**Who it is for**
- We sell servo drives to builders of packaging and assembly machines. They want a matching small motor under our label, made for us under contract.

**Product**
- A three-phase brushless servo motor with built-in incremental encoder, without brake or gearbox.
- 12,000 a year. Factory cost: €110 at most, leads included.

**Performance**
- 300 W: 0.95 N m at 3000 rpm, 3.0 N m peak, top speed 4500 rpm.
- Our drive: 200 V class, 2.5 A continuous, 8 A peak.
- Rated on an aluminium plate of 305 x 305 x 12 mm in air of 40 °C. Casing at most 80 °C.
- Shaft load: 196 N radial, 17.5 mm ahead of the mounting face, and 69 N axial either way. Bearing life 20,000 h at 3000 rpm.
- Feedback: 2000 lines, index and U, V, W commutation signals, on 5 V differential pairs. Angle error at most 0.1°.

**Must fit**
- Frame 76 mm square; pilot 70 h7, 3 mm high; four M5 screws on a 90 mm circle, tightened from behind.
- Shaft 14 h6, tip 30 mm from the face, keyway for a 5 x 5 x 20 key, M5 end thread.
- At most 115 mm behind the face; at most 2.0 kg.
- Both leads leave one side, toward the machine. Nothing but cable stands over 15 mm above that side.
- Leads end in our 4-pole and 15-pole plugs.

**Use and service**
- Dust and splashes: IP54, lead plugs excepted.
- A lead survives a 50 N pull, and is changed with hand tools in 15 minutes.
- Any motor runs on any drive without being set up again.

**Maker**
- A motor works with press, winding, machining, grinding and test shops. Regular suppliers offer castings, forgings, extrusions, mouldings, sintered parts, sheet metal, rubber, magnets and circuit boards.

**Design reasoning**

**Torque inside a 76 mm square**

The rating is 0.95 N m x 314 rad/s = 298 W. The frame is fixed, so the first question is how much of the square can be iron. A stack inside an aluminium tube is the usual answer. With a 3 mm wall it shrinks the iron to 70 mm and needs (76/70)² = 1.18 times the length for the same torque. It also adds a machined tube and a shrink fit. At €110 I leave the tube out: the painted stack is the middle of the casing, clamped between two housings by four M4 x 50 screws.

For the winding I compare a distributed one with one coil on each tooth. I would allow 15 mm of end turns at each end for the first. Tooth coils stand only about 7 mm beyond the iron. The difference, 16 mm, would take my 101.5 mm body past 115 mm. So I use twelve slots, eight poles and needle-wound tooth coils, four in series per phase, in star.

The bore is 41 mm and the rotor 40.2 mm, a gap of 0.4 mm. Each coil has 88 turns, so a phase has 352. With a winding factor of 0.866, an effective gap field of 0.9 T with the magnets' skew allowed for, 19 mm of toothed iron and 2.1 A (2.97 A crest), torque is 1.5 x 2 x 352 x 0.866 x 0.9 x 0.0205 x 0.019 x 2.97 = 0.95 N m. In proportion, 7.2 A would give 3.26 N m, which leaves 8% for saturation, yet to be calculated, at the 3.0 N m peak. At 4500 rpm the back-EMF is 0.95 x 471 / (3 x 2.1) = 71 V a phase, 123 V between lines, so a 200 V drive has room.

The magnets are NdFeB arcs for 150 °C, 3.05 mm thick at the crown and 1.5 mm at the edges, for a sine field. Twelve slots and eight poles cog every 15°, so two rows of magnets stand 7.5° apart and oppose each other's cogging. At 4500 rpm each 2.4 g magnet pulls outward with only about 10 N; adhesive and a 0.25 mm glass wrap hold it.

Sheets are 0.5 mm M400-50A, stamped. Sheets of 0.35 mm would lose less at 300 Hz, but need 54 strokes where 38 do, and cost decides. Three ring sheets at each end have a plain bore, ground true to the stator bore after welding. Each housing centres there on a 67.19 mm spigot.

**Heat**

A phase is 4 x 0.67 = 2.68 ohm cold. Hot, at 1.4 times that, copper loss is 3 x 2.1² x 2.68 x 1.4 = 50 W. With an estimated 13 W of iron and friction loss and 0.5 K/W to air through the plate, the casing rises 32 K, to 72 °C. I estimate 122 °C in the winding. The wire carries 2.1/0.159 = 13 A/mm², which is high, and works only with varnished coils and the rated plate.

**The shaft and its two bearings**

The front bearing goes on over the 14 mm shaft end, so its bore must be larger: 15 mm, a 6202. A 6201 sits behind. Their centres are 50 mm apart and the load hangs 25.5 mm ahead of the front one. Front reaction is 196 x 75.5/50 = 296 N, rear 100 N. A wave washer preloads the shaft forward with 50 N, so an outward pull of 69 N puts 119 N on the front bearing. Equivalent load is 0.56 x 296 + 2 x 119 = 404 N. With a rating of about 7.65 kN, life is (7650/404)³ million turns, about 38,000 h at 3000 rpm. An inward 69 N beats the washer and widens the encoder disc's gap by the front bearing's end play; the encoder must read there, or the washer be stronger.

The shaft is C45. At the rear end of the front bearing's seat it necks to 14.5 mm and carries 100 N x 46 mm = 4.6 N m, or 15 MPa of bending. The 14.3 mm circlip groove sees 14 MPa. Tripled for the notch, either stays at or below 46 MPa, against a fatigue limit of about 250 MPa.

The front bearing is fixed. A turned keeper inside the pilot clamps its outer ring and carries the lip seal. The rear bearing must slide, and here aluminium is a problem: from 20 to 85 °C a plain bore opens by 32 x 65 x 10.3e-6 = 0.021 mm more than the ring. I press in a steel sleeve with 0.039 to 0.065 mm of interference, of which at least 0.015 mm remains at 85 °C. Pressing distorts the sleeve, so its bore is ground afterwards, true to the housing's spigot. That costs an operation and a wheel relief behind the sleeve.

**Housings**

Front and rear housing, encoder plate and encoder cover are A380 die castings. At 12,000 a year the dies pay, and only fits, joints, cap seats, plug windows, holes and threads are machined. In cast iron the estimated 0.47 kg of housings would become 1.24 kg and the motor about 2.5 kg, over the limit. Corner recesses run from the flange to the rear end, so a key reaches each M5 screw straight from behind.

**An angle good to 0.1°**

A magnet on the shaft with one sensing chip is cheaper and smaller. Uncorrected, such chips can err by several tenths of a degree, and this one would sit near the rotor's field. I choose a 36 mm glass disc read by infrared light. The disc is centred to 0.005 mm under a camera, and the hub's 0.01 mm of play adds 0.005 mm. At the 15.5 mm track that is 0.01/15.5 rad = 0.037°. The limit, 0.027 mm, must also hold hub tolerance and run-out, still to be summed.

The disc runs 0.2 mm from its mask. A picked shim under the hub sets that gap, and a notch in the base lets a feeler check it. A flat on the shaft clocks the hub. Slots in the base then trim the commutation signals by 1° each way, so that every motor leaves with the same setting.

**Leads that come off from outside**

Soldered tails would be cheapest, but changing one means opening the motor. Each lead instead ends in a keyed plug that passes through a window into a socket on a board. A threaded gland for a 6.2 mm cable is about 15 mm across its flats before any box is built round it, too tall. So a TPU grommet is moulded onto the jacket, and its square collar is trapped between two walls of a low moulded cap. The cap's roof stands 0.4 mm above the plug's pull tab, so the plug cannot back out. The earth core is longest and has its own screw in the rear housing.

O-rings close the keeper and the housing joints. Flat nitrile gaskets lie under cover and caps, with hard stops that set them from 0.8 to 0.6 mm.

**Order of building**

The stack is welded, ground, insulated, wound, fitted with its connection board and varnished. The front bearing goes into its housing, then the rotor, circlip, O-ring and keeper. Stator and sleeved rear housing follow, and the tie screws. Then come wave washer, encoder plate, encoder base, shim, disc and board. Cover, leads and caps go on last. To change a lead, one removes two cap screws and pulls the plug, and on the power lead the earth screw as well; the encoder's setting is not touched.

**Against the brief**

- 76 mm frame, 70 h7 x 3 pilot, 90 mm hole circle, 14 h6 x 30 shaft end with keyway and M5, lead direction: met. Lead plugs: 4 and 15 poles drawn; the buyer must name the types.
- Length: met, 101.5 of 115 mm. Height above the lead side: met, 11.6 of 15 mm.
- Mass: estimated 1.7 kg with leads, to be weighed.
- Rated and peak torque, speed and current: to be tested; calculated at 2.1 and 7.2 A.
- Casing temperature: to be tested, 72 °C calculated.
- Shaft loads: strength met, 46 of about 250 MPa; disc gap under inward push open. Bearing life: 38,000 h calculated for fatigue; grease and seal wear to be tested.
- 2000 lines, index, commutation signals and six 5 V pairs: met. Angle error: to be tested.
- IP54, 50 N pull, 15-minute lead change and exchange between drives: to be tested.
- Cost: not costed; quotes for 12,000 a year must be set against €110. The bare stack, die castings and 0.5 mm sheet serve it.

The weak spots stay open. There is no temperature sensor, so the drive must guard the winding by its overload model, which the buyer must confirm. The PET slot liners, usually rated for 130 °C, and the PBT end insulators have the least heat margin in the insulation; the PET should become a class F laminate. Varnish and paint alone seal between the sheets; a leak would call for sealing resin. The encoder plate's spigot bears over only 0.7 mm of length; the lead-in of the housing's bore must shrink.

design.py (build123d, millimetres) builds the pieces and their assembly, and ends with product, the parts list, where each made piece names the folder of its shop programs. Its other words: bodies: what moves as one, the first standing still; joins: how the copies of a body hold; joints: a tree, each at 0 in the pose drawn; cables: drawn only; order: each copy with the way it comes from, and how far; show: about six seconds of the product at work; stands: false if it is held, hung or bolted down; mounted: what a wall, door or bench holds; in_place: wound, tied or threaded where it sits; yearly: how many are made in a year; spec: the ratings, loads, sizes and flows of such a product; drives: what moves each axis; tools: tool points with their payload. Part 1 of 2:

FILE: design.py
"""Brushless servo motor, 76 mm frame, 300 W, with a 2000-line optical encoder."""
import math
from functools import cache

from build123d import *


# ---- Outside. Round pieces are built about z, which points rearward in the motor; their +y is its top.
FRAME = 76
HALF = FRAME / 2
FLANGE_T = 8
FLANGE_CORNER_D, FLANGE_EDGE_R = 102, 1
PILOT_D, PILOT_H = 70, 3  # pilot 70 h7
MOUNT_PCD, MOUNT_HOLE = 90, 5.5  # four M5 on PCD 90
RECESS, RECESS_R, LOBE_R = 26, 6, 3  # corner recesses: wall from the axis, root and edge radius
FRONT_L, STACK_L, REAR_L, PLATE_T, BODY_L = 19, 22, 25, 4, 101.5
GASKET_T, GASKET_GAP = 0.8, 0.6  # nitrile of 40 Shore A, free and squeezed
X_STACK = FRONT_L
X_REAR = X_STACK + STACK_L
X_PLATE = X_REAR + REAR_L
X_COVER = X_PLATE + PLATE_T + GASKET_GAP

# ---- Die castings
STOCK = 0.5  # machining stock
DRAFT, CORE_DRAFT, PIN_DRAFT = 1, 2, 3
SIDE_DRAFT = 0.6  # the long sides lean by this
LEAD_IN = 0.4
ROOM_D = 65  # room for the end turns
REGISTER_D, SPIGOT_D, SPIGOT_H = 67.2, 67.19, 1.4  # H7/j6; both registers are ground true to the stator's bore after welding
O_GROOVE_W, O_GROOVE_H, O_CORD = 1.5, 0.75, 1
STACK_O_RING, PLATE_O_RING = 67, 62
TIE_AT, TIE_HOLE, TIE_L = (32.5, -20), 4.5, 50
TIE_SINK_D, TIE_SINK_H = 7.4, 4.5
TIE_TAP, TIE_DRILL = 9, 11.5  # depths
COVER_SCREW_AT, COVER_SCREW_L = (32, 20.3), 16
LOBE_POCKET_D, LOBE_FLOOR = 4.8, 5.5  # cored pockets that keep the lobes thin
BLEND_R = 0.6
M3_HOLE, M3_CORE, M4_CORE = 3.4, 2.5, 3.3
M3_TAP, M3_DRILL = 7, 8.5  # depths of blind holes
CAP_SCREW_L, CAP_TAP, CAP_DRILL, M2_5_CORE = 6, 4.5, 5.4, 2.05  # the caps' threads lie outside their gaskets and are blind
RIB_T = 2.5
PAD_W = 32  # seat of a cable cap

# ---- Bearings and seal
FRONT_BEARING = (15, 35, 11)  # 6202
REAR_BEARING = (12, 32, 10)  # 6201
BALL_D = 5.5
X_FRONT_BEARING, X_REAR_BEARING = 2.5, 53
X_SHOULDER = X_FRONT_BEARING + FRONT_BEARING[2]
FRONT_FLOOR, FRONT_BOSS_D, FRONT_RELIEF_D, FRONT_LIP, FRONT_RIB_TOP = 3.5, 40, 29, 1.7, 9.5
X_BOSS = X_SHOULDER + FRONT_LIP
REAR_WALL, REAR_BOSS_D, REAR_BORE = 3.5, 41, 32.02
# The floating bearing slides in a steel sleeve, which keeps its fit when hot; the sleeve is pressed in with stock in its bore, and ground in the housing
SLEEVE_SEAT_D, SLEEVE_D, SLEEVE_BORE, SLEEVE_L = 36, 36.06, 32.02, 11.5  # seat H6, outside +-0.005, bore 32 G6 as ground in place
REAR_RELIEF_D, REAR_RELIEF_L = 33, 0.9  # run-out for the grinding wheel behind the sleeve
X_SLEEVE = X_REAR_BEARING - STOCK
SEAL_D, SEAL_W, SEAL_STOP_D, SEAL_STOP_T = 23, 3, 19, 0.8
# The keeper lies in the pilot, carries the shaft seal and closes on an O-ring; its screws end in blind holes outside that ring
KEEPER_T, KEEPER_D, KEEPER_NOSE_D, KEEPER_RECESS_D = PILOT_H, 58, 34.96, 62
KEEPER_GAP = 0.15  # its flange stands clear of the housing, so that its screws (600 N each) clamp the bearing's outer ring
KEEPER_PCD, KEEPER_SCREW_L, KEEPER_BOSS_D, KEEPER_TAP, KEEPER_DRILL = 49, 8, 6, 6, 7.2
KEEPER_ANGLES = (90, 210, 330)
KEEPER_O_RING, KEEPER_O_CORD, KEEPER_GROOVE_W, KEEPER_GROOVE_H = 38, 1.5, 2, 1
WAVE_OD, WAVE_ID, WAVE_T, WAVE_H = 31.6, 26.4, 0.4, 1.6  # free height 3, 50 N as fitted
CLIP_T, CLIP_GROOVE_D, CLIP_GROOVE_W = 1, 14.3, 1.1  # DIN 471 15 x 1

# ---- Stator
SHEET = 0.5
REGISTER_SHEETS = 3  # at each end
CORE_L = STACK_L - 2 * REGISTER_SHEETS * SHEET
SHEETS = round(CORE_L / SHEET)
X_CORE = X_STACK + REGISTER_SHEETS * SHEET
X_CORE_END = X_CORE + CORE_L
SLOTS, BORE_D, TOOTH_W = 12, 41, 5.2
SLOT_PITCH = 360 / SLOTS
TOOTH_ANGLES = [SLOT_PITCH * (k + 0.5) for k in range(SLOTS)]
SHOE, SLOT_NECK, SLOT_FLOOR, SLOT_MOUTH, SLOT_R = 21.9, 21.3, 30.4, 2.2, 0.5
WELD_RIDGE, WELD_GROOVE_W, WELD_GROOVE_H = 1, 1.1, 0.5
LINER_T, LINER_PROUD = 0.25, 2.3  # with its lips under the wedge, the way from wire to iron is 2.5 long at the ends and at the mouth
WEDGE_W, WEDGE_FOOT, WEDGE_TOP = 5.4, 2.6, 22.45
INSULATOR_T, INSULATOR_D, INSULATOR_RIM, INSULATOR_H, INSULATOR_BORE = 2.5, 63.8, 1, 8, 41.2
GUARD_W, GUARD_T, GUARD_H = 5.1, 1.85, 5
LUG_ANGLES, LUG_W = (0, 180, 270), 4  # uneven, so the board fits one way only
COIL_FROM, COIL_TO, COIL_GAP = 22.5, 30.1, 1.5  # the gap is the winding needle's way
TURNS, WIRE_D, COIL_OHMS = 88, 0.45, 0.67  # 18.2 mm2 over the enamel, in 24.7 mm2 a coil side
TERMINAL_AT, TERMINAL_D, TERMINAL_L, TERMINAL_GRIP, TERMINAL_HOLE, WRAP_H = (21.5, 1.5), 0.8, 8.5, 3, 1, 1.5
BOARD_T = 1.6
RING_BOARD_D, RING_BOARD_BORE = 63.4, 36
X_RING_BOARD = X_CORE_END + INSULATOR_H
PHASE_PITCH, PHASE_PIN_AT, PHASE_PIN_HOLE = 2.5, 24.6, 1.2
PHASE_SOCKET = (8.6, 7.8, 4.6)  # wide, deep, high
PHASE_SOCKET_AT, PHASE_PLUG_IN = 23.2, 5.5
PHASE_PLUG_TOP, PHASE_TAB_TOP = 39, 47.6  # the pull tab stands clear above the seat, and ends 0.4 under the cap's roof
X_PHASE_PLUG = X_RING_BOARD + BOARD_T + PHASE_SOCKET[2] / 2
POWER_WINDOW, POWER_WINDOW_R = (10, 6), 2.2
X_EARTH, EARTH_Y, LUG_T, LUG_RISE, LOCK_T = 57.5, 5.2, 0.6, 30, 0.8

# ---- Rotor
SHAFT_D, SHAFT_OUT = 14, 30  # shaft end 14 h6
KEY_W, KEY_DEPTH, KEY_L, KEY_FROM_TIP, KEY_ANGLE = 5, 3, 20, 2.5, 25  # keyway DIN 6885 A 5 x 5 x 20
END_TAP, END_TAP_L, END_CORE, END_DRILL_L = 5, 12, 4.2, 15
FRONT_JOURNAL, REAR_JOURNAL = 15.01, 12.01  # k5
SHOULDER_D, CORE_SEAT_D, NECK_D, STEP_D, TAIL_D = 19.5, 17.1, 16, 10, 7.99  # the core's seat is knurled, the tail 8 g5
X_JOURNAL, X_TAIL, X_TAIL_END = -4.5, 73, 82.5
FLAT_DEPTH, FLAT_L, FLAT_R, FLAT_ANGLE = 0.4, 3.6, 2, 90  # on the tail, at this angle from the keyway
RELIEF_W, RELIEF_H = 1.5, 0.25
CORE_D, CORE_BORE, NIB_W, NIB_H = 33.5, 17, 0.9, 0.6
STACK_PIN_D, STACK_PIN_PCD = 2.5, 22.5
POLES, SKEW = 8, 7.5
MAGNET_T, MAGNET_EDGE, MAGNET_ARC, MAGNET_L, BOND = 3.05, 1.5, 41, 10, 0.05
ROW_SHEETS = 21  # a row's pocket is 0.5 longer than its magnets, which are pushed to the middle
ROW_L = ROW_SHEETS * SHEET
X_MIDDLE = X_STACK + STACK_L / 2
X_ROTOR, X_ROTOR_END = X_MIDDLE - ROW_L, X_MIDDLE + ROW_L
WRAP_D = 40.2
BALANCE_D, BALANCE_T, BALANCE_PCD, BALANCE_HOLE = 38, 2, 28, 3.5

# ---- Encoder
PLATE_INSET = 0.2
PLATE_PAD_D, PLATE_PAD_H, PLATE_HOLE, PLATE_LAND_D = 64.2, 1.5, 11, 5
PLATE_SPIGOT_D, PLATE_SPIGOT_BORE, PLATE_RELIEF_D = 31.96, 26, 36
PLATE_SPIGOT_H = X_PLATE - X_REAR_BEARING - REAR_BEARING[2] - WAVE_H
PLATE_SCREW_PCD, PLATE_SCREW_L, CSK_D = 51, 10, 6.8
PLATE_SCREW_ANGLES = (45, 135, 225, 315)
X_BASE = X_PLATE + PLATE_T + PLATE_PAD_H
BASE_PILOT_D, BASE_D, BASE_WALL, BASE_H = 20, 41.2, 1.6, 12.5
BASE_SCREW_PCD, BASE_EAR_T, BASE_ADJUST = 57, 2.5, 2
NOTCH_Y, NOTCH_FLOOR = 13.8, 8  # the wall is low on both sides of the mask, where a straight feeler checks the disc's gap
BOSS_PCD, BOSS_D, BOSS_HOLE, BOSS_DEPTH = 43.6, 5, 1.75, 6
BOSS_ANGLES = (30, 150, 210, 330)
PEG_PCD, PEG_POST_D, PEG_D, PEG_H, PEG_HOLE = 40.6, 2.6, 1.95, 3.6, 2
TRACK_R = 15.5
LAMP_D, LAMP_FLANGE_D, LAMP_SEAT, LAMP_PITCH, LAMP_LEAD_R, LAMP_LEAD_W = 3, 3.8, 4, 2.54, 22.5, 0.45
LEAD_POST, LEAD_POST_AT, LEAD_POST_H, LEAD_GUIDE_T, LEAD_GUIDE_D = (6.6, 5.4), 22.1, 11.9, 1.6, 1  # guides the lamp's leads into their sockets
LAMP_SOCKET_D, LAMP_SOCKET_L, LAMP_SOCKET_HOLE = 1.45, 3.6, 1.5
MASK_W, MASK_T, MASK_SEAT = 5, 0.5, 9.3
DISC_D, DISC_T, DISC_GAP = 36, 1, 0.2
X_DISC = X_BASE + MASK_SEAT + MASK_T + DISC_GAP
HUB_D, HUB_BORE, HUB_FLANGE_D, HUB_FLANGE_T, HUB_NOSE_D, HUB_NOSE_H = 14, 8, 20, 1.5, 12, 1.3
SHIM_D, SHIM_T = 14, 1  # DIN 988, picked in steps of 0.05 by the gauged height of the tail's shoulder: it sets the disc's gap
X_HUB = X_TAIL + SHIM_T
HUB_L = X_DISC - X_HUB
SET_SCREW_AT, SET_SCREW_SPREAD = 3.3, 65
SET_SCREW_ANGLES = (KEY_ANGLE + FLAT_ANGLE, KEY_ANGLE + FLAT_ANGLE - SET_SCREW_SPREAD)  # the first bears on the flat
X_BOARD = X_BASE + BASE_H
BOARD_D, BOARD_HOLE, BOARD_TAB_W, BOARD_TAB_TOP = 50, 2.4, 13.4, 33.8
SIGNAL_COLUMNS, SIGNAL_PITCH, SIGNAL_ROW_PITCH, SIGNAL_SOCKET_AT = 8, 1, 1.1, 29.5
SIGNAL_SOCKET = (11.1, 5.1, 4.2)  # wide, deep, high
SIGNAL_PLUG, SIGNAL_PLUG_IN = (9.4, 3.6), 3.5  # wide, high
SIGNAL_PLUG_TOP, SIGNAL_TAB_TOP = 38.5, 46.3  # the pull tab stands clear above the seat, and ends 0.4 under the cap's roof
X_SIGNAL_PLUG = X_BOARD + BOARD_T + SIGNAL_SOCKET[2] / 2

# ---- Cover, caps and leads
COVER_HALF, COVER_RECESS, COVER_RECESS_R, COVER_LOBE_R, COVER_END_R = 37.9, 26.7, 4.5, 2.5, 2
COVER_L = BODY_L - X_COVER
COVER_WALL, COVER_SEAT, COVER_SINK_D, COVER_BOSS_AT = 2, 5.1, 5.8, (26, 16)
COVER_INNER, COVER_INNER_RECESS = 35.2, 23.2  # the wall lies on the plate over 2.4 at least
COVER_PAD_L = 25
SIGNAL_WINDOW, SIGNAL_WINDOW_R = (11.4, 5), 1.7
CAP_WALL = 1.6
X_POWER_CAP, POWER_CAP_L, POWER_CAP_H = 33.5, 30, 11
POWER_BASE_HALF, POWER_BASE_H = 15.5, 4.5
POWER_BASE_FRONT, POWER_BASE_REAR = (2.5, 3), (4.5, 9)  # cut corners: along, across
HOOD_RIDGE, HOOD_FOOT, HOOD_TAIL = (25, 7), (23.5, 12), (29.7, 6.3)  # where its rear facets meet: along, half width
POWER_SCREW_AT, POWER_SINK_D = (15, 11.5), 6
POWER_SCREW_SEAT, POWER_FOOT_D = 1.8, 5.5
X_SIGNAL_CAP, SIGNAL_CAP_H, SIGNAL_NOSE_H = 74.2, 9.8, 8.9
SIGNAL_CAP_FOOT = (0, 9.2, 7, 15.2, 19.5, 6)  # nose x and half width, shoulder x and half width, back x and radius
SIGNAL_CAP_TOP = (0.4, 4.4, 6.1, 10.2, 17.2, 3.5)
SIGNAL_SCREW_AT, SIGNAL_SINK_D, SIGNAL_SEAT, SIGNAL_HOLE = (12.8, 10.2), 4.8, 2.2, 2.9
SIGNAL_FOOT, SIGNAL_FOOT_AT = (3.8, 2.9), 13.2
CABLE_D, CABLE_H = 6.2, 4.1
GROMMET_W, GROMMET_FLANGE_T, GROMMET_SQUEEZE = 8, 1.2, 0.15
GROMMET_FLANGE_W, GROMMET_FLANGE_R, POWER_FLANGE_H = 10, 0.8, 9.8
# Each cap has a cross wall, which presses grommet and gasket on the milled seat; the power cap's stands behind the stack's joint
POWER_WALL, SIGNAL_WALL = (7.6, 9.6), (4.6, 6.2)  # from, to
POWER_COLLAR, SIGNAL_COLLAR = (1.9, 5.5, 5.5, 9.3), (2, 6.2, 4.5, 7.6)  # the grommets' collars: from, half width below and on top, height
GASKET_WEB = 3.1
LEAD_PLUG_L, LEAD_PLUG_PITCH = 24, 4.14

UP = (Align.CENTER, Align.CENTER, Align.MIN)
DOWN = (Align.CENTER, Align.CENTER, Align.MAX)


# ======== Outlines
def level(z):
    return Plane.XY.offset(z)


def turn(point, angle):
    c, s = math.cos(math.radians(angle)), math.sin(math.radians(angle))
    return (point[0] * c - point[1] * s, point[0] * s + point[1] * c, *point[2:])


def fourfold(*points):
    return [turn(p, a) for a in (0, 90, 180, 270) for p in points]


def on_circle(pcd, angles):
    return [turn((pcd / 2, 0), a) for a in angles]


def mirrored(points):
    """A corner list below the x axis, and its image above."""
    return [*points, *[(x, -y, r) for x, y, r in reversed(points)]]


def rounded(corners, plane=Plane.XY):
    """A face from corners (x, y, radius)."""
    with BuildSketch(plane) as face:
        Polygon(*[c[:2] for c in corners], align=None)
        for radius in sorted({c[2] for c in corners} - {0}):
            spots = [Vector(c[:2]) for c in corners if c[2] == radius]
            fillet([v for v in face.vertices() if any((Vector(v) - s).length < 1e-4 for s in spots)], radius)
    return face.sketch


def half_section(*points):
    """A face from points (r, z), to revolve about z."""
    with BuildSketch(Plane.XZ) as face:
        Polygon(*points, align=None)
    return face.sketch


def band(r0, r1, z0, z1):
    return half_section((r0, z0), (r1, z0), (r1, z1), (r0, z1))


def cone(d, z0, z1, draft):
    """Half section of a drafted pin or boss, d across at z0; a positive draft narrows it toward z1."""
    return half_section((0, z0), (d / 2, z0), (d / 2 - abs(z1 - z0) * math.tan(math.radians(draft)), z1), (0, z1))


def pin(d, z0, z1, draft):
    with BuildPart() as solid:
        revolve(cone(d, z0, z1, draft), Axis.Z)
    return solid.part


def drilled(d, depth, thread=0, thread_depth=0):
    """A blind hole from z = 0 downward, with the drill's point; a thread stands at its major diameter."""
    mouth = [(thread / 2, 0), (thread / 2, -thread_depth), (d / 2, -thread_depth)] if thread else [(d / 2, 0)]
    with BuildPart() as hole:
        revolve(half_section((0, 0), *mouth, (d / 2, -depth), (0, -depth - d / 2 / math.tan(math.radians(70)))), Axis.Z)
    return hole.part


def at_level(points, z):
    return [(x, y, z) for x, y in points]


def frame_corners(half=HALF, recess=RECESS, root=RECESS_R, edge=LOBE_R):
    return fourfold((half, recess, edge), (recess, recess, root), (recess, half, edge))


def stack_corners():
    """The frame's outline, with a weld ridge between two reliefs in the root of each recess."""
    root = (RECESS + RECESS_R) * math.sqrt(2) - RECESS_R
    reach = RECESS_R * math.tan(math.radians(22.5))
    inner, outer = WELD_RIDGE / 2, WELD_RIDGE / 2 + WELD_GROOVE_W
    side = [(root, -reach, 1.5), (root, -outer, 0.3), (root - WELD_GROOVE_H, -(inner + outer) / 2, 0.3), (root, -inner, 0.3)]
    return fourfold((HALF, RECESS, LOBE_R), *[turn(p, 45) for p in mirrored(side)], (RECESS, HALF, LOBE_R))


def slot_corners():
    """The slot that lies along +x, with its mouth running on into the bore."""
    shoe = turn((SHOE, TOOTH_W / 2), -SLOT_PITCH / 2)
    floor = SLOT_FLOOR * math.tan(math.radians(SLOT_PITCH / 2)) - TOOTH_W / 2 / math.cos(math.radians(SLOT_PITCH / 2))
    return mirrored([(BORE_D / 2 - 1, -SLOT_MOUTH / 2, 0.3), (SLOT_NECK, -SLOT_MOUTH / 2, 0.3), (*shoe, SLOT_R), (SLOT_FLOOR, -floor, SLOT_R)])


def cover_corners():
    return frame_corners(COVER_HALF, COVER_RECESS, COVER_RECESS_R, COVER_LOBE_R)


def cover_gasket_corners():
    return frame_corners(HALF - PLATE_INSET)


def rotor_corners():
    """One nib of the rotor sheet, which stands between two magnets."""
    return mirrored([(CORE_D / 2 - 1, -NIB_W / 2, 0), (CORE_D / 2 + NIB_H, -NIB_W / 2, 0.25)])


def power_base_corners(inset=0):
    (front_x, front_y), (rear_x, rear_y), w = POWER_BASE_FRONT, POWER_BASE_REAR, POWER_BASE_HALF
    return mirrored([(inset, front_y - w + inset / 3, 0.5), (front_x + inset / 2, inset - w, 0.5),
                     (POWER_CAP_L - rear_x - 0.6 * inset, inset - w, 2), (POWER_CAP_L - inset, rear_y - w + inset / 4, 0.5)])


def signal_cap_corners(plan, inset=0):
    nose_x, nose_y, shoulder_x, shoulder_y, back, radius = plan
    return mirrored([(nose_x + inset, inset / 2 - nose_y, 0.6), (shoulder_x + inset / 2, inset - shoulder_y, 1.5), (back - inset, inset - shoulder_y, radius - inset)])


def power_gasket_corners():
    """The outline, notched round the cap's feet, and the window."""
    (x, y), r, w, web = POWER_SCREW_AT, POWER_FOOT_D / 2 + 0.15, POWER_BASE_HALF, GASKET_WEB
    plan, waist, wide = power_base_corners(), y - r - web, HOOD_FOOT[1] - web
    outline = [*plan[:2], (x - r, -w, 0.5), (x - r, r - y, r - 0.1), (x + r, r - y, r - 0.1), (x + r, -w, 0.5), *plan[2:4]]
    window = [(POWER_WALL[1] + 0.2, -waist, 1), (x + 4, -waist, 2), (x + 6.2, -wide, 1), (x + 10.3, -wide, 1), (POWER_CAP_L - web, -waist, 1)]
    return mirrored(outline), mirrored(window)


def signal_gasket_corners():
    """The outline, notched round the cap's feet and screws, and the window."""
    nose_x, nose_y, shoulder_x, w, back, radius = SIGNAL_CAP_FOOT
    x, r, half, web = SIGNAL_SCREW_AT[0], SIGNAL_FOOT[0] / 2 + 0.15, SIGNAL_WINDOW[0] / 2, GASKET_WEB
    outline = [(nose_x, -nose_y, 0.6), (shoulder_x, -w, 1.5), (x - r, -w, 0.5), (x - r, -half - web, r - 0.1), (x + r, -half - web, r - 0.1), (x + r, 0.2 - w, 0.5), (back, radius / 2 - w, 4.5)]
    return mirrored(outline), mirrored([(SIGNAL_WALL[1] + 0.2, -half, 1.5), (back - web, -half, 1.5)])


def both_sides(point):
    return [(point[0], -point[1]), point]


TIES = fourfold(TIE_AT)
COVER_SCREWS = fourfold(COVER_SCREW_AT)
MOUNT_HOLES = on_circle(MOUNT_PCD, (45, 135, 225, 315))
KEEPER_SCREWS = on_circle(KEEPER_PCD, KEEPER_ANGLES)
PLATE_SCREWS = on_circle(PLATE_SCREW_PCD, PLATE_SCREW_ANGLES)
BASE_SCREWS = on_circle(BASE_SCREW_PCD, (0, 180))
BOARD_SCREWS = on_circle(BOSS_PCD, BOSS_ANGLES)
PEGS = on_circle(PEG_PCD, (0, 180))
COIL_ENDS = [[turn(p, a) for p in both_sides(TERMINAL_AT)] for a in TOOTH_ANGLES]
TERMINALS = [p for pair in COIL_ENDS for p in pair]
PHASE_PINS = [(PHASE_PITCH * k, PHASE_PIN_AT) for k in (-1, 0, 1)]
LAMP_LEADS = [(LAMP_PITCH * k / 2, -LAMP_LEAD_R) for k in (-1, 1)]
# Holes in the top faces, as (across, along the piece)
REAR_TOP_HOLES = [(y, X_POWER_CAP + x - X_REAR) for x, y in both_sides(POWER_SCREW_AT)]
EARTH_HOLE = (EARTH_Y, X_EARTH - X_REAR)
COVER_TOP_HOLES = [(y, X_SIGNAL_CAP + x - X_COVER) for x, y in both_sides(SIGNAL_SCREW_AT)]


def top_face(height):
    """The motor's top, seen from above: x across, y toward the shaft end."""
    return Plane((0, height, 0), x_dir=(1, 0, 0), z_dir=(0, 1, 0))


def cap_pad(top, z0, z1):
    """The cast seat of a cable cap, with its stock."""
    with BuildPart() as pad:
        with BuildSketch(level(z0)):
            with Locations((0, top + 2 * STOCK)):
                Rectangle(PAD_W, 2.6, align=(Align.CENTER, Align.MAX))
        extrude(amount=z1 - z0, taper=DRAFT)
    return pad.part


def ribs(angles, r0, r1, root, top):
    with BuildPart() as star:
        with BuildSketch(level(top)):
            for angle in angles:
                with Locations(turn(((r0 + r1) / 2, 0), angle)):
                    Rectangle(r1 - r0, RIB_T, rotation=angle)
        extrude(amount=root - top, taper=-PIN_DRAFT)
    return star.part


def inside_corners(part, within):
    """The sharp hollow edges that lie within a radius of the axis."""
    sides, found = {}, []
    for face in part.faces():
        for edge in face.edges():
            sides.setdefault(edge, []).append(face)
    for edge, faces in sides.items():
        at = edge.position_at(0.5)
        if len(faces) == 2 and math.hypot(at.X, at.Y) < within:
            a, b = (face.normal_at(at) for face in faces)
            if a.dot(b) < 0.9 and part.is_inside(at + (a - b).normalized() * 0.05):
                found.append(edge)
    return found


def room(mouth, floor):
    """The core that forms the room for the end turns."""
    with BuildPart() as core:
        revolve(cone(ROOM_D, mouth, floor, CORE_DRAFT), Axis.Z)
        fillet(core.edges().filter_by_position(Axis.Z, floor - 0.01, floor + 0.01), 1.5)
    return core.part


# ======== Housings
def front_body():
    with BuildPart() as body:
        extrude(rounded(frame_corners(), level(-STOCK)), amount=FRONT_L + 2 * STOCK)
        draft(body.faces() - body.faces().filter_by(Axis.Z), level(-STOCK), DRAFT)
    return body.part


def flange_blend():
    """The round in the corner between the flange's ears and the recesses."""
    with BuildPart() as blend:
        add(front_body())
        Box(2 * FRAME, 2 * FRAME, FLANGE_T, align=UP)
        fillet([e for e in blend.edges().filter_by_position(Axis.Z, FLANGE_T - 0.01, FLANGE_T + 0.01) if e.center().length < FLANGE_CORNER_D / 2], FLANGE_EDGE_R)
        with BuildSketch(level(FLANGE_T - 1)):
            Rectangle(FRAME - 2 * FLANGE_EDGE_R - 0.2, FRAME - 2 * FLANGE_EDGE_R - 0.2)
        extrude(amount=3, taper=8, mode=Mode.INTERSECT)
        Cylinder(FLANGE_CORNER_D / 2 - 2, 2 * FRONT_L, mode=Mode.INTERSECT)
    return blend.part


@cache
def front_casting():
    face, top = -STOCK, FRONT_L + STOCK
    with BuildPart() as casting:
        with BuildSketch(level(face)) as flange:
            Rectangle(FRAME, FRAME)
            Circle(FLANGE_CORNER_D / 2, mode=Mode.INTERSECT)
            fillet(flange.vertices(), LOBE_R)
        extrude(amount=FLANGE_T - face, taper=DRAFT)
        fillet(casting.edges().group_by(Axis.Z)[-1], FLANGE_EDGE_R)
        add(front_body())
        add(flange_blend())
        add(pin(PILOT_D + 3 * STOCK, face, face - PILOT_H, PIN_DRAFT))
        add(pin(SPIGOT_D + 2 * STOCK, top, top + SPIGOT_H, PIN_DRAFT))
        add(room(top + SPIGOT_H, FRONT_FLOOR), mode=Mode.SUBTRACT)
        # Bearing boss, screw bosses and ribs
        add(pin(FRONT_BOSS_D, X_BOSS, FRONT_FLOOR - 1, -CORE_DRAFT))
        with BuildSketch(level(FRONT_RIB_TOP + 1)):
            with PolarLocations(KEEPER_PCD / 2 - KEEPER_BOSS_D / 2, len(KEEPER_ANGLES), KEEPER_ANGLES[0]):
                SlotCenterToCenter(KEEPER_BOSS_D, KEEPER_BOSS_D)
        extrude(amount=FRONT_FLOOR - FRONT_RIB_TOP - 2, taper=-CORE_DRAFT)
        add(ribs(range(30, 360, 60), FRONT_BOSS_D / 2 - 1, ROOM_D / 2 + 1, FRONT_FLOOR - 1, FRONT_RIB_TOP))
        # Cored recess, bores and holes
        add(pin(KEEPER_RECESS_D - 2 * STOCK, face - PILOT_H, KEEPER_GAP - STOCK, PIN_DRAFT), mode=Mode.SUBTRACT)
        add(pin(FRONT_BEARING[1] - STOCK, face - 1, X_SHOULDER - STOCK, CORE_DRAFT), mode=Mode.SUBTRACT)
        add(pin(FRONT_RELIEF_D - 2 * STOCK, X_SHOULDER - STOCK, X_BOSS, PIN_DRAFT), mode=Mode.SUBTRACT)
        with Locations(MOUNT_HOLES):
            add(pin(MOUNT_HOLE - STOCK, FLANGE_T, face, PIN_DRAFT), mode=Mode.SUBTRACT)
        with Locations(COVER_SCREWS):
            add(pin(LOBE_POCKET_D, top, LOBE_FLOOR, PIN_DRAFT), mode=Mode.SUBTRACT)
        with Locations(TIES):
            add(pin(LOBE_POCKET_D - 0.4, face, LOBE_FLOOR, PIN_DRAFT), mode=Mode.SUBTRACT)
            add(pin(M4_CORE - 0.1, top, top - TIE_TAP, CORE_DRAFT), mode=Mode.SUBTRACT)
        fillet(inside_corners(casting.part, ROOM_D / 2), BLEND_R)
    return casting.part


def make_front_housing():
    bore, recess, spigot, c = FRONT_BEARING[1] / 2, KEEPER_RECESS_D / 2, SPIGOT_D / 2, LEAD_IN
    with BuildPart() as housing:
        add(front_casting())
        # Mounting face and pilot
        revolve(half_section((0, -5), (55, -5), (55, 0), (PILOT_D / 2, 0), (PILOT_D / 2, c - PILOT_H), (PILOT_D / 2 - c, -PILOT_H), (0, -PILOT_H)), Axis.Z, mode=Mode.SUBTRACT)
        # Stack face, spigot and O-ring groove
        top = FRONT_L + SPIGOT_H
        revolve(half_section((0, top), (spigot - 0.3, top), (spigot, top - 0.3), (spigot, FRONT_L), (55, FRONT_L), (55, top + 2), (0, top + 2)), Axis.Z, mode=Mode.SUBTRACT)
        revolve(band(spigot, spigot + O_GROOVE_W, FRONT_L - O_GROOVE_H, FRONT_L), Axis.Z, mode=Mode.SUBTRACT)
        # Recess for the keeper, bearing seat with its shoulder, O-ring groove and blind threads
        revolve(half_section((0, -PILOT_H), (recess + c, -PILOT_H), (recess, c - PILOT_H), (recess, KEEPER_GAP), (bore + c, KEEPER_GAP), (bore, KEEPER_GAP + c), (bore, X_SHOULDER),
                             (FRONT_RELIEF_D / 2, X_SHOULDER), (FRONT_RELIEF_D / 2, X_BOSS), (0, X_BOSS)), Axis.Z, mode=Mode.SUBTRACT)
        revolve(band(KEEPER_O_RING / 2, KEEPER_O_RING / 2 + KEEPER_GROOVE_W, KEEPER_GAP, KEEPER_GAP + KEEPER_GROOVE_H), Axis.Z, mode=Mode.SUBTRACT)
        with Locations([Location((*p, KEEPER_GAP), (180, 0, 0)) for p in KEEPER_SCREWS]):
            add(drilled(M3_CORE, KEEPER_DRILL, 3, KEEPER_TAP), mode=Mode.SUBTRACT)
        with Locations(MOUNT_HOLES):
            Cylinder(MOUNT_HOLE / 2, FLANGE_T, align=UP, mode=Mode.SUBTRACT)
        with Locations(at_level(TIES, FRONT_L)):
            add(drilled(M4_CORE, TIE_DRILL, 4, TIE_TAP), mode=Mode.SUBTRACT)
    return housing.part


@cache
def rear_casting():
    face, top, floor, boss = -STOCK, REAR_L + STOCK, REAR_L - REAR_WALL, X_SLEEVE - X_REAR
    with BuildPart() as casting:
        extrude(rounded(frame_corners(), level(face)), amount=top - face, taper=SIDE_DRAFT)
        add(cap_pad(HALF, face, top))
        add(pin(SPIGOT_D + 2 * STOCK, face, face - SPIGOT_H, PIN_DRAFT))
        add(room(face - SPIGOT_H, floor), mode=Mode.SUBTRACT)
        # Bearing boss, screw bosses and ribs
        add(pin(REAR_BOSS_D, boss, floor + 1, -CORE_DRAFT))
        with Locations(PLATE_SCREWS):
            add(pin(6, REAR_L - M3_DRILL - 2, floor + 1, -PIN_DRAFT))
        add(ribs(PLATE_SCREW_ANGLES, REAR_BOSS_D / 2 - 1, ROOM_D / 2 + 1, floor + 1, REAR_L - M3_DRILL - 1))
        # Cored bore and holes
        add(pin(SLEEVE_SEAT_D - STOCK, boss, boss + SLEEVE_L - STOCK, CORE_DRAFT), mode=Mode.SUBTRACT)
        add(pin(REAR_BEARING[1] - 2 * STOCK, boss + SLEEVE_L - STOCK, top, PIN_DRAFT), mode=Mode.SUBTRACT)
        with Locations(TIES):
            add(pin(TIE_SINK_D, REAR_L - TIE_SINK_H, top, -4), mode=Mode.SUBTRACT)
            add(pin(TIE_HOLE - 0.2, face, REAR_L - TIE_SINK_H, CORE_DRAFT), mode=Mode.SUBTRACT)
        with Locations(COVER_SCREWS):
            add(pin(LOBE_POCKET_D, face, REAR_L - LOBE_FLOOR, CORE_DRAFT), mode=Mode.SUBTRACT)
            add(pin(M3_CORE - 0.05, top, REAR_L - LOBE_FLOOR, CORE_DRAFT), mode=Mode.SUBTRACT)
        fillet([e for e in inside_corners(casting.part, ROOM_D / 2) if math.hypot(*tuple(e @ 0.5)[:2]) > SLEEVE_SEAT_D / 2], BLEND_R)
    return casting.part


def make_rear_housing():
    bore, seat, spigot, c = REAR_BORE / 2, SLEEVE_SEAT_D / 2, SPIGOT_D / 2, LEAD_IN
    boss = X_SLEEVE - X_REAR
    shoulder = boss + SLEEVE_L
    with BuildPart() as housing:
        add(rear_casting())
        # Stack face, spigot and O-ring groove
        revolve(half_section((0, -SPIGOT_H), (spigot - 0.3, -SPIGOT_H), (spigot, 0.3 - SPIGOT_H), (spigot, 0), (55, 0), (55, -3), (0, -3)), Axis.Z, mode=Mode.SUBTRACT)
        revolve(band(spigot, spigot + O_GROOVE_W, 0, O_GROOVE_H), Axis.Z, mode=Mode.SUBTRACT)
        # Seat of the bearing sleeve, bore for the encoder plate, rear face and the wheel's run-out
        revolve(half_section((0, boss), (seat + c, boss), (seat, boss + c), (seat, shoulder), (bore, shoulder), (bore, REAR_L - c), (bore + c, REAR_L),
                             (55, REAR_L), (55, REAR_L + 2), (0, REAR_L + 2)), Axis.Z, mode=Mode.SUBTRACT)
        revolve(band(0, REAR_RELIEF_D / 2, shoulder, shoulder + REAR_RELIEF_L), Axis.Z, mode=Mode.SUBTRACT)
        with Locations(TIES):
            Cylinder(TIE_HOLE / 2, REAR_L, align=UP, mode=Mode.SUBTRACT)
        with Locations(at_level(COVER_SCREWS + PLATE_SCREWS, REAR_L)):
            add(drilled(M3_CORE, M3_DRILL, 3, M3_TAP), mode=Mode.SUBTRACT)
        # Seat of the power cap, plug window, cap and earth threads
        with BuildSketch(top_face(HALF)):
            Rectangle(FRAME, 3 * REAR_L)
        extrude(amount=2, mode=Mode.SUBTRACT)
        with BuildSketch(top_face(HALF)):
            with Locations((0, X_REAR - X_PHASE_PLUG)):
                RectangleRounded(*POWER_WINDOW, POWER_WINDOW_R)
            with Locations((EARTH_HOLE[0], -EARTH_HOLE[1])):
                Circle(3 / 2)
        extrude(amount=-10, mode=Mode.SUBTRACT)
        with Locations([top_face(HALF) * Pos(x, -z) for x, z in REAR_TOP_HOLES]):
            add(drilled(M3_CORE, CAP_DRILL, 3, CAP_TAP), mode=Mode.SUBTRACT)
    return housing.part


@cache
def plate_casting():
    face, top = -STOCK, PLATE_T + PLATE_PAD_H + STOCK
    relief_in, relief_out, relief = PLATE_RELIEF_D / 2, PLATE_O_RING / 2 - 1.7, PLATE_T - 1.5
    with BuildPart() as casting:
        extrude(rounded(frame_corners(HALF - PLATE_INSET, RECESS - PLATE_INSET), level(face)), amount=PLATE_T - face, taper=CORE_DRAFT)
        add(pin(PLATE_PAD_D, PLATE_T, top, PIN_DRAFT))
        with Locations(COVER_SCREWS):  # lands on which the cover is screwed down; they limit the gasket's squeeze
            add(pin(PLATE_LAND_D, PLATE_T, PLATE_T + GASKET_GAP, 6))
        add(pin(PLATE_SPIGOT_D + 2.4 * STOCK, face, face - PLATE_SPIGOT_H, PIN_DRAFT))
        # Cored from the front, which keeps its wall even
        revolve(half_section((relief_in, face), (relief_out, face), (relief_out - 0.3, relief), (relief_in + 0.3, relief)), Axis.Z, mode=Mode.SUBTRACT)
        with Locations(PLATE_SCREWS + BASE_SCREWS):
            add(pin(8.4, face, relief + 0.5, -6))
        add(pin(PLATE_SPIGOT_BORE, face - PLATE_SPIGOT_H, 1, 6), mode=Mode.SUBTRACT)
        fillet([e for e in inside_corners(casting.part, PLATE_O_RING / 2) if e.center().Z > face], BLEND_R)
        add(pin(PLATE_HOLE, 1, PLATE_T + STOCK, -6), mode=Mode.SUBTRACT)
        add(pin(BASE_PILOT_D - 2.4 * STOCK, PLATE_T + STOCK, top, -6), mode=Mode.SUBTRACT)
    return casting.part


def make_encoder_plate():
    spigot, top, pilot, c = PLATE_SPIGOT_D / 2, PLATE_T + PLATE_PAD_H, BASE_PILOT_D / 2, LEAD_IN
    with BuildPart() as plate:
        add(plate_casting())
        # Front face, spigot and O-ring groove
        revolve(half_section((0, -PLATE_SPIGOT_H), (spigot - 0.3, -PLATE_SPIGOT_H), (spigot, 0.3 - PLATE_SPIGOT_H), (spigot, 0), (55, 0), (55, -4), (0, -4)), Axis.Z, mode=Mode.SUBTRACT)
        revolve(band(PLATE_O_RING / 2, PLATE_O_RING / 2 + O_GROOVE_W, 0, O_GROOVE_H), Axis.Z, mode=Mode.SUBTRACT)
        # Encoder face and pilot
        revolve(half_section((0, PLATE_T), (pilot, PLATE_T), (pilot, top - c), (pilot + c, top), (HALF, top), (HALF, top + 2), (0, top + 2)), Axis.Z, mode=Mode.SUBTRACT)
        with Locations(at_level(PLATE_SCREWS, top)):
            CounterSinkHole(M3_HOLE / 2, CSK_D / 2, counter_sink_angle=90)
        with Locations(COVER_SCREWS):
            Hole(M3_HOLE / 2)
        with Locations(BASE_SCREWS):
            Hole(3 / 2)
    return plate.part


def cover_room():
    """The cover's hollow, with a screw boss in every second lobe; the bosses centre it on the plate's pad."""
    inner, recess, (boss_x, boss_y) = COVER_INNER, COVER_INNER_RECESS, COVER_BOSS_AT
    inside = fourfold((inner, boss_y, 2.5), (boss_x, boss_y, 4.8), (boss_x, recess - 0.5, 3), (recess, recess + 5, 3), (recess, inner, 2.5))
    with BuildPart() as core:
        extrude(rounded(inside), amount=COVER_L - COVER_WALL)
        draft(core.faces() - core.faces().filter_by(Axis.Z), Plane.XY, CORE_DRAFT)
        fillet(core.edges().group_by(Axis.Z)[-1], 1)
    return core.part


@cache
def cover_casting():
    with BuildPart() as casting:
        extrude(rounded(cover_corners()), amount=COVER_L, taper=SIDE_DRAFT)
        fillet(casting.edges().group_by(Axis.Z)[-1], COVER_END_R - 0.1)
        add(cap_pad(COVER_HALF, 0, COVER_PAD_L))
        add(cover_room(), mode=Mode.SUBTRACT)
        # Ribs that take the cap's threads
        with BuildSketch(level(COVER_TOP_HOLES[0][1] - 3.5)):
            with Locations([(x, COVER_HALF - COVER_WALL - 2) for x, z in COVER_TOP_HOLES]):
                RectangleRounded(5, 5.4, 0.8)
        extrude(amount=COVER_L - COVER_TOP_HOLES[0][1] + 2.2, taper=-DRAFT)
        fillet([e for e in inside_corners(casting.part, COVER_HALF) if abs(e.center().X) < PAD_W / 2 - 2 and e.center().Y < COVER_INNER], BLEND_R)
        with Locations(COVER_SCREWS):
            add(pin(COVER_SINK_D, COVER_SEAT, COVER_L, -1.6), mode=Mode.SUBTRACT)
            add(pin(M3_HOLE, COVER_SEAT, 0, -4), mode=Mode.SUBTRACT)
    return casting.part


def make_encoder_cover():
    with BuildPart() as cover:
        add(cover_casting())
        # Seat of the encoder cap, plug window and threads
        with BuildSketch(top_face(COVER_HALF)):
            Rectangle(FRAME, 3 * COVER_L)
        extrude(amount=2, mode=Mode.SUBTRACT)
        with BuildSketch(top_face(COVER_HALF)):
            with Locations((0, X_COVER - X_SIGNAL_PLUG)):
                RectangleRounded(*SIGNAL_WINDOW, SIGNAL_WINDOW_R)
        extrude(amount=-8, mode=Mode.SUBTRACT)
        with Locations([top_face(COVER_HALF) * Pos(x, -z) for x, z in COVER_TOP_HOLES]):
            add(drilled(M2_5_CORE, CAP_DRILL, 2.5, CAP_TAP), mode=Mode.SUBTRACT)
    return cover.part


def make_bearing_keeper():  # its nose centres it in the bearing's seat; the seal stops on its shoulder
    rim, nose, relief, seal, stop, c = KEEPER_D / 2, KEEPER_NOSE_D / 2, FRONT_RELIEF_D / 2, SEAL_D / 2, SEAL_STOP_D / 2, LEAD_IN
    with BuildPart() as keeper:
        revolve(half_section((seal + c, -KEEPER_T), (rim - c, -KEEPER_T), (rim, c - KEEPER_T), (rim, 0), (nose, 0), (nose, X_FRONT_BEARING - c), (nose - c, X_FRONT_BEARING),
                             (relief, X_FRONT_BEARING), (relief, SEAL_STOP_T), (stop, SEAL_STOP_T), (stop, SEAL_W - KEEPER_T), (seal, SEAL_W - KEEPER_T), (seal, c - KEEPER_T)), Axis.Z)
        with Locations([Location((*p, -KEEPER_T), (180, 0, 0)) for p in KEEPER_SCREWS]):
            CounterSinkHole(M3_HOLE / 2, CSK_D / 2, counter_sink_angle=90)
    return keeper.part


def make_bearing_sleeve():
    inner, outer, c = SLEEVE_BORE / 2, SLEEVE_D / 2, LEAD_IN
    with BuildPart() as sleeve:
        revolve(half_section((inner + c, 0), (outer, 0), (outer, SLEEVE_L - c), (outer - c, SLEEVE_L), (inner, SLEEVE_L), (inner, c)), Axis.Z)
    return sleeve.part


# ======== Stator
def slots():
    with BuildSketch() as star:
        with PolarLocations(0, SLOTS):
            add(rounded(slot_corners()))
        Circle(BORE_D / 2)
    return star.sketch


def make_stator_lamination():
    with BuildPart() as sheet:
        extrude(rounded(stack_corners()), amount=SHEET)
        extrude(slots(), amount=SHEET, mode=Mode.SUBTRACT)
        with Locations(TIES):
            Hole(TIE_HOLE / 2)
    return sheet.part


def make_register_lamination():
    with BuildPart() as sheet:
        extrude(rounded(stack_corners()), amount=SHEET)
        Hole(REGISTER_D / 2)
        with Locations(TIES):
            Hole(TIE_HOLE / 2)
    return sheet.part


def make_end_insulator():
    outer, inner = INSULATOR_D / 2, INSULATOR_D / 2 - INSULATOR_RIM
    with BuildPart() as insulator:
        Cylinder(outer, INSULATOR_T, align=UP)
        extrude(slots(), amount=INSULATOR_T, mode=Mode.SUBTRACT)
        Hole(INSULATOR_BORE / 2)
        # Rim that carries the connection board, with its lugs
        revolve(half_section((inner, INSULATOR_T), (outer, INSULATOR_T), (outer - 0.1, INSULATOR_H), (inner + 0.1, INSULATOR_H)), Axis.Z)
        with BuildSketch(level(INSULATOR_H)):
            for angle in LUG_ANGLES:
                with Locations(turn((outer, 0), angle)):
                    Rectangle(4, LUG_W, rotation=angle)
            Circle(outer - 0.1, mode=Mode.INTERSECT)
            Circle(inner + 0.1, mode=Mode.SUBTRACT)
        extrude(amount=BOARD_T)
        # Guards that keep the turns out of the bore; each holds its coil's two terminal pins
        with BuildSketch(level(INSULATOR_T)):
            with PolarLocations((INSULATOR_BORE + GUARD_T) / 2, SLOTS, SLOT_PITCH / 2):
                Rectangle(GUARD_T, GUARD_W)
        extrude(amount=GUARD_H - INSULATOR_T, taper=DRAFT)
        with Locations(at_level(TERMINALS, GUARD_H)):
            Cylinder(TERMINAL_D / 2, TERMINAL_GRIP, align=DOWN, mode=Mode.SUBTRACT)
    return insulator.part


def liner_line():
    """The liner's outer face: from the slot's mouth under one shoe, round flanks and floor, and back under the other."""
    return slot_corners()[1:-1]


def make_slot_liner():
    with BuildPart() as liner:
        with BuildSketch():
            with BuildLine():
                FilletPolyline(*[p[:2] for p in liner_line()], radius=SLOT_R)
                offset(amount=LINER_T, side=Side.LEFT)
            make_face()
        extrude(amount=CORE_L / 2 + LINER_PROUD, both=True)
    return liner.part


def make_slot_wedge():  # it lies on both lips of the liner and shuts the slot
    neck, shoe = liner_line()[:2]
    slope = (shoe[0] - neck[0]) / (neck[1] - shoe[1])
    lip = lambda across: neck[0] + LINER_T * math.hypot(1, slope) + (across + neck[1]) * slope
    with BuildPart() as wedge:
        extrude(rounded(mirrored([(lip(WEDGE_FOOT / 2), -WEDGE_FOOT / 2, 0), (lip(WEDGE_W / 2), -WEDGE_W / 2, 0), (WEDGE_TOP, -WEDGE_W / 2, 0)])), amount=CORE_L / 2 + LINER_PROUD, both=True)
    return wedge.part

def make_coil():  # the turns round the tooth that lies along +x are drawn as one body
    wide, long, lean = TOOTH_W + 2 * LINER_T, CORE_L + 2 * INSULATOR_T, math.radians(SLOT_PITCH / 2)
    wrap = CORE_L / 2 + GUARD_H
    with BuildPart() as coil:
        for along in (COIL_FROM, COIL_TO):
            build = along * math.tan(lean) - COIL_GAP / 2 / math.cos(lean) - wide / 2
            with BuildSketch(Plane.YZ.offset(along)):
                RectangleRounded(wide + 2 * build, long + 2 * build, build + LINER_T)
        loft(ruled=True)
        with BuildSketch(Plane.YZ):
            RectangleRounded(wide, long, LINER_T)
        extrude(amount=HALF, mode=Mode.SUBTRACT)
        for side in (-1, 1):  # the floors of its two slots
            split(bisect_by=Plane.YZ.rotated((0, 0, side * SLOT_PITCH / 2)).offset(SLOT_FLOOR - LINER_T), keep=Keep.BOTTOM)
        # Start and finish, each wrapped three times round its terminal pin
        with BuildSketch(Plane.YZ.offset(TERMINAL_AT[0] + TERMINAL_D / 2 + WIRE_D / 2)):
            with Locations([(y, wrap + WIRE_D) for x, y in both_sides(TERMINAL_AT)]):
                Circle(WIRE_D / 2)
        extrude(amount=(COIL_TO - COIL_FROM) / 2)
        with BuildSketch(level(wrap)):
            with Locations(both_sides(TERMINAL_AT)):
                Circle(TERMINAL_D / 2 + WIRE_D)
                Circle(TERMINAL_D / 2, mode=Mode.SUBTRACT)
        extrude(amount=WRAP_H)
    return coil.part


def make_terminal_pin():
    with BuildPart() as terminal:
        Cylinder(TERMINAL_D / 2, TERMINAL_L, align=UP)
        chamfer(terminal.edges().filter_by(GeomType.CIRCLE), 0.25)
    return terminal.part


def make_connection_board():
    with BuildPart() as board:
        with BuildSketch():
            Circle(RING_BOARD_D / 2)
            Circle(RING_BOARD_BORE / 2, mode=Mode.SUBTRACT)
            for angle in LUG_ANGLES:
                with Locations(turn((INSULATOR_D / 2, 0), angle)):
                    RectangleRounded(2 * INSULATOR_RIM + 0.4, LUG_W + 0.6, 0.5, rotation=angle, mode=Mode.SUBTRACT)
            with Locations(TERMINALS):
                Circle(TERMINAL_HOLE / 2, mode=Mode.SUBTRACT)
            with Locations(PHASE_PINS):
                Circle(PHASE_PIN_HOLE / 2, mode=Mode.SUBTRACT)
        extrude(amount=BOARD_T)
    return board.part


# ======== Rotor
def shaft_steps():
    """(diameter, from, to) along the shaft, measured from the mounting face."""
    seat_from, seat_to = X_ROTOR - BALANCE_T, X_ROTOR_END + BALANCE_T + 1
    journal_to = X_REAR_BEARING + REAR_BEARING[2] + 0.5
    stations = [-SHAFT_OUT, X_JOURNAL, X_SHOULDER, seat_from, seat_to, X_REAR_BEARING, journal_to, X_TAIL, X_TAIL_END]
    sizes = [SHAFT_D, FRONT_JOURNAL, SHOULDER_D, CORE_SEAT_D, NECK_D, REAR_JOURNAL, STEP_D, TAIL_D]
    return list(zip(sizes, stations, stations[1:]))


def shaft_grooves():
    """(floor diameter, from, to): the circlip's groove and the reliefs for the grinding wheel."""
    relief = 2 * RELIEF_H
    return [(SHAFT_D - relief, X_JOURNAL - RELIEF_W, X_JOURNAL), (CLIP_GROOVE_D, X_FRONT_BEARING - CLIP_GROOVE_W, X_FRONT_BEARING),
            (FRONT_BEARING[0] - relief, X_SHOULDER - RELIEF_W, X_SHOULDER), (REAR_BEARING[0] - relief, X_REAR_BEARING, X_REAR_BEARING + RELIEF_W), (HUB_BORE - relief, X_TAIL, X_TAIL + RELIEF_W)]


def make_shaft():
    steps, outline = shaft_steps(), []
    for d, start, end in steps:  # each step has a lead-in on the side from which its part goes on
        r = d / 2
        outline += [(r - LEAD_IN, start), (r, start + LEAD_IN), (r, end)] if end <= X_SHOULDER else [(r, start), (r, end - LEAD_IN), (r - LEAD_IN, end)]
    with BuildPart() as shaft:
        revolve(half_section((0, -SHAFT_OUT), *outline, (0, X_TAIL_END)), Axis.Z)
        for d, start, end in shaft_grooves():
            revolve(band(d / 2, d / 2 + 1, start, end), Axis.Z, mode=Mode.SUBTRACT)
        with BuildSketch(Plane.YZ.offset(SHAFT_D / 2)):
            with Locations((0, KEY_FROM_TIP + KEY_L / 2 - SHAFT_OUT)):
                SlotOverall(KEY_L, KEY_W, rotation=90)
        extrude(amount=-KEY_DEPTH, mode=Mode.SUBTRACT)
        with BuildSketch(Plane.YZ):  # flat that clocks the disc's hub
            with Locations((TAIL_D / 2 - FLAT_DEPTH + FLAT_R, X_HUB + SET_SCREW_AT)):
                SlotCenterToCenter(FLAT_L, 2 * FLAT_R, rotation=90)
        extrude(amount=TAIL_D, both=True, mode=Mode.SUBTRACT)
        with Locations(Location((0, 0, -SHAFT_OUT), (180, 0, 0))):  # end thread with its centre
            add(drilled(END_CORE, END_DRILL_L, END_TAP, END_TAP_L), mode=Mode.SUBTRACT)
            Cone(0, 3, 3 * math.sqrt(3), align=DOWN, mode=Mode.SUBTRACT)
        with Locations((0, 0, X_TAIL_END)):  # centre for grinding
            Cone(0, 1.5, 1.5 * math.sqrt(3), align=DOWN, mode=Mode.SUBTRACT)
    return shaft.part


def make_rotor_lamination():
    with BuildPart() as sheet:
        with BuildSketch():
            Circle(CORE_D / 2)
            with PolarLocations(0, POLES, 180 / POLES):
                add(rounded(rotor_corners()))
            Circle(CORE_BORE / 2, mode=Mode.SUBTRACT)
            with PolarLocations(STACK_PIN_PCD / 2, 4):
                Circle(STACK_PIN_D / 2, mode=Mode.SUBTRACT)
        extrude(amount=SHEET)
    return sheet.part


def make_balance_ring():  # its holes take the balancing putty
    with BuildPart() as ring:
        Cylinder(BALANCE_D / 2, BALANCE_T, align=UP)
        Hole(CORE_BORE / 2)
        with PolarLocations(BALANCE_PCD / 2, POLES):
            Hole(BALANCE_HOLE / 2)
    return ring.part


def magnet_section():
    """Thick at the crown and thin at the edges, for a sine field."""
    seat = CORE_D / 2 + BOND
    (inner_a, inner_b), (outer_a, outer_b) = ([turn((r, 0), k * MAGNET_ARC / 2) for k in (-1, 1)] for r in (seat, seat + MAGNET_EDGE))
    with BuildSketch() as face:
        with BuildLine():
            ThreePointArc(inner_a, (seat, 0), inner_b)
            Line(inner_b, outer_b)
            ThreePointArc(outer_b, (seat + MAGNET_T, 0), outer_a)
            Line(outer_a, inner_a)
        make_face()
    return face.sketch


def make_magnet():
    with BuildPart() as magnet:
        extrude(magnet_section(), amount=MAGNET_L)
    return magnet.part


def make_magnet_wrap():  # its resin fills the valleys between the magnets
    with BuildPart() as wrap:
        revolve(band(CORE_D / 2 + NIB_H + 2 * BOND, WRAP_D / 2, -ROW_L, ROW_L), Axis.Z)
        for skew, way in ((0, -1), (SKEW, 1)):
            with BuildSketch():
                with PolarLocations(0, POLES, skew):
                    add(magnet_section())
            extrude(amount=MAGNET_L, dir=(0, 0, way), mode=Mode.SUBTRACT)
    return wrap.part


# ======== Encoder
def base_cores():
    """What is hollowed from the base's underside: the bosses, the lamp's bore and the way of its leads."""
    with BuildPart() as cores:
        with Locations(BOARD_SCREWS):
            add(pin(3.2, 0, BASE_H - BOSS_DEPTH - 1.5, DRAFT))
        with Locations((0, -TRACK_R)):
            add(pin(LAMP_D + 0.1, MASK_SEAT, LAMP_SEAT, -DRAFT))
        wide, hollow = LAMP_FLANGE_D + 0.2, LEAD_POST[1] - 2.4
        with BuildSketch(level(LAMP_SEAT)):
            with Locations((0, wide / 2 - TRACK_R)):
                RectangleRounded(wide, LEAD_POST_AT + hollow / 2 + wide / 2 - TRACK_R, 0.6, align=(Align.CENTER, Align.MAX))
        extrude(amount=-LAMP_SEAT, taper=-DRAFT)
        with BuildSketch(level(LAMP_SEAT)):
            with Locations((0, -LEAD_POST_AT)):
                RectangleRounded(wide, hollow, 0.6)
        extrude(amount=LEAD_POST_H - LEAD_GUIDE_T - LAMP_SEAT, taper=DRAFT)
        with Locations(LAMP_LEADS):
            add(pin(LEAD_GUIDE_D, LEAD_POST_H, LEAD_POST_H - LEAD_GUIDE_T, -5))
    return cores.part


def make_encoder_base():
    outer, inner, pilot = BASE_D / 2, BASE_D / 2 - BASE_WALL, BASE_PILOT_D / 2 - 0.05
    with BuildPart() as base:
        revolve(half_section((pilot - BASE_WALL, -1.2), (pilot - 0.3, -1.2), (pilot, -0.9), (pilot, 0), (outer, 0), (outer - 0.2, BASE_H), (inner + 0.1, BASE_H),
                             (inner - 0.1, BASE_WALL), (pilot - BASE_WALL, BASE_WALL)), Axis.Z)
        # Opening for the key that tightens the hub
        with BuildSketch(level(BASE_WALL)):
            with Locations((0, outer)):
                Rectangle(1.55 * outer, outer)
        extrude(amount=BASE_H, taper=-DRAFT, mode=Mode.SUBTRACT)
        # Notch for the feeler
        with BuildSketch(level(NOTCH_FLOOR)):
            with Locations((0, -NOTCH_Y)):
                Rectangle(BASE_D, outer, align=(Align.CENTER, Align.MAX))
        extrude(amount=BASE_H, taper=-DRAFT, mode=Mode.SUBTRACT)
        # Ears with slots: rotor and disc are clocked from the shaft's keyway and flat, and the slots trim the commutation angle
        with BuildSketch() as ears:
            RectangleRounded(BASE_SCREW_PCD + 7.4, 13, 3)
            Circle(inner + 0.5, mode=Mode.SUBTRACT)
            for angle in (0, 180):
                SlotArc(CenterArc((0, 0), BASE_SCREW_PCD / 2, angle - BASE_ADJUST / 2, BASE_ADJUST), M3_HOLE, mode=Mode.SUBTRACT)
        extrude(amount=BASE_EAR_T)
        with Locations(BOARD_SCREWS):
            add(pin(BOSS_D, BASE_H, 0, -DRAFT))
            add(pin(BOSS_HOLE - 0.1, BASE_H - BOSS_DEPTH, BASE_H, -DRAFT), mode=Mode.SUBTRACT)
        # Pegs that locate the board
        with Locations(PEGS):
            add(pin(PEG_POST_D, BASE_H, 0, -DRAFT))
            add(pin(PEG_D, BASE_H, BASE_H + BOARD_T, 0.5))
            add(pin(PEG_D - 0.03, BASE_H + BOARD_T, BASE_H + PEG_H, 12))
        # Post for the lamp's leads
        with BuildSketch(level(LEAD_POST_H)):
            with Locations((0, -LEAD_POST_AT)):
                RectangleRounded(*LEAD_POST, 0.8)
        extrude(amount=-LEAD_POST_H, taper=-DRAFT)
        # Tower for lamp and mask
        with BuildSketch(level(MASK_SEAT + 0.3)):
            with Locations((0, -TRACK_R - 0.3)):
                RectangleRounded(MASK_W + 2.4, MASK_W + 2.9, 0.8)
        extrude(amount=-MASK_SEAT, taper=-DRAFT)
        with Locations((0, -TRACK_R, MASK_SEAT)):
            Box(MASK_W + 0.2, MASK_W + 0.2, 1, align=UP, mode=Mode.SUBTRACT)
        add(base_cores(), mode=Mode.SUBTRACT)
    return base.part


def make_disc_hub():
    bore, c = HUB_BORE / 2, 0.3
    top, flange = HUB_L + HUB_NOSE_H, HUB_L - HUB_FLANGE_T
    with BuildPart() as hub:
        revolve(half_section((bore, c), (bore + c, 0), (HUB_D / 2 - c, 0), (HUB_D / 2, c), (HUB_D / 2, flange), (HUB_FLANGE_D / 2, flange), (HUB_FLANGE_D / 2, HUB_L),
                             (HUB_NOSE_D / 2, HUB_L), (HUB_NOSE_D / 2, top - c), (HUB_NOSE_D / 2 - c, top), (bore, top)), Axis.Z)
        for angle in SET_SCREW_ANGLES:
            with Locations(radial(angle, 0, SET_SCREW_AT)):
                Cylinder(3 / 2, HUB_D, align=UP, mode=Mode.SUBTRACT)
    return hub.part


def make_hub_shim():
    with BuildPart() as shim:
        revolve(band(HUB_BORE / 2 + 0.03, SHIM_D / 2, 0, SHIM_T), Axis.Z)
    return shim.part


def make_code_disc():  # its bore's play is the room in which it is centred
    with BuildPart() as disc:
        revolve(band(HUB_NOSE_D / 2 + BOND, DISC_D / 2, 0, DISC_T), Axis.Z)
    return disc.part


def make_encoder_mask():
    with BuildPart() as mask:
        Box(MASK_W, MASK_W, MASK_T, align=UP)
    return mask.part


def make_encoder_lamp():
    """Origin on the base's floor, under the lens. The leads are formed to rise outside the disc."""
    reach, low, top = TRACK_R - LAMP_LEAD_R, 1.5, BASE_H + LAMP_SOCKET_L - 1.2
    with BuildPart() as lamp:
        revolve(band(0, LAMP_FLANGE_D / 2, LAMP_SEAT - 1, LAMP_SEAT), Axis.Z)
        revolve(band(0, LAMP_D / 2, LAMP_SEAT, LAMP_SEAT + 4.2), Axis.Z)
        fillet(lamp.edges().sort_by(Axis.Z)[-1], LAMP_D / 2 - 0.1)
        for x, y in LAMP_LEADS:
            with BuildLine():
                FilletPolyline((x, 0, LAMP_SEAT - 0.5), (x, 0, low), (x, reach, low), (x, reach, top), radius=1)
            with BuildSketch(Plane((x, 0, LAMP_SEAT - 0.5))):
                Rectangle(LAMP_LEAD_W, LAMP_LEAD_W)
            sweep()
    return lamp.part


def make_lamp_socket():  # a sprung receptacle, open to the board's underside at z = 0
    r = LAMP_SOCKET_D / 2
    with BuildPart() as socket:
        revolve(half_section((0, 0.3), (r - 0.1, -0.4), (r + 0.2, -0.4), (r + 0.2, 0), (r, 0), (r, LAMP_SOCKET_L), (0, LAMP_SOCKET_L)), Axis.Z)
        Box(LAMP_LEAD_W - 0.02, LAMP_LEAD_W - 0.02, 2 * LAMP_SOCKET_L - 1, mode=Mode.SUBTRACT)
    return socket.part
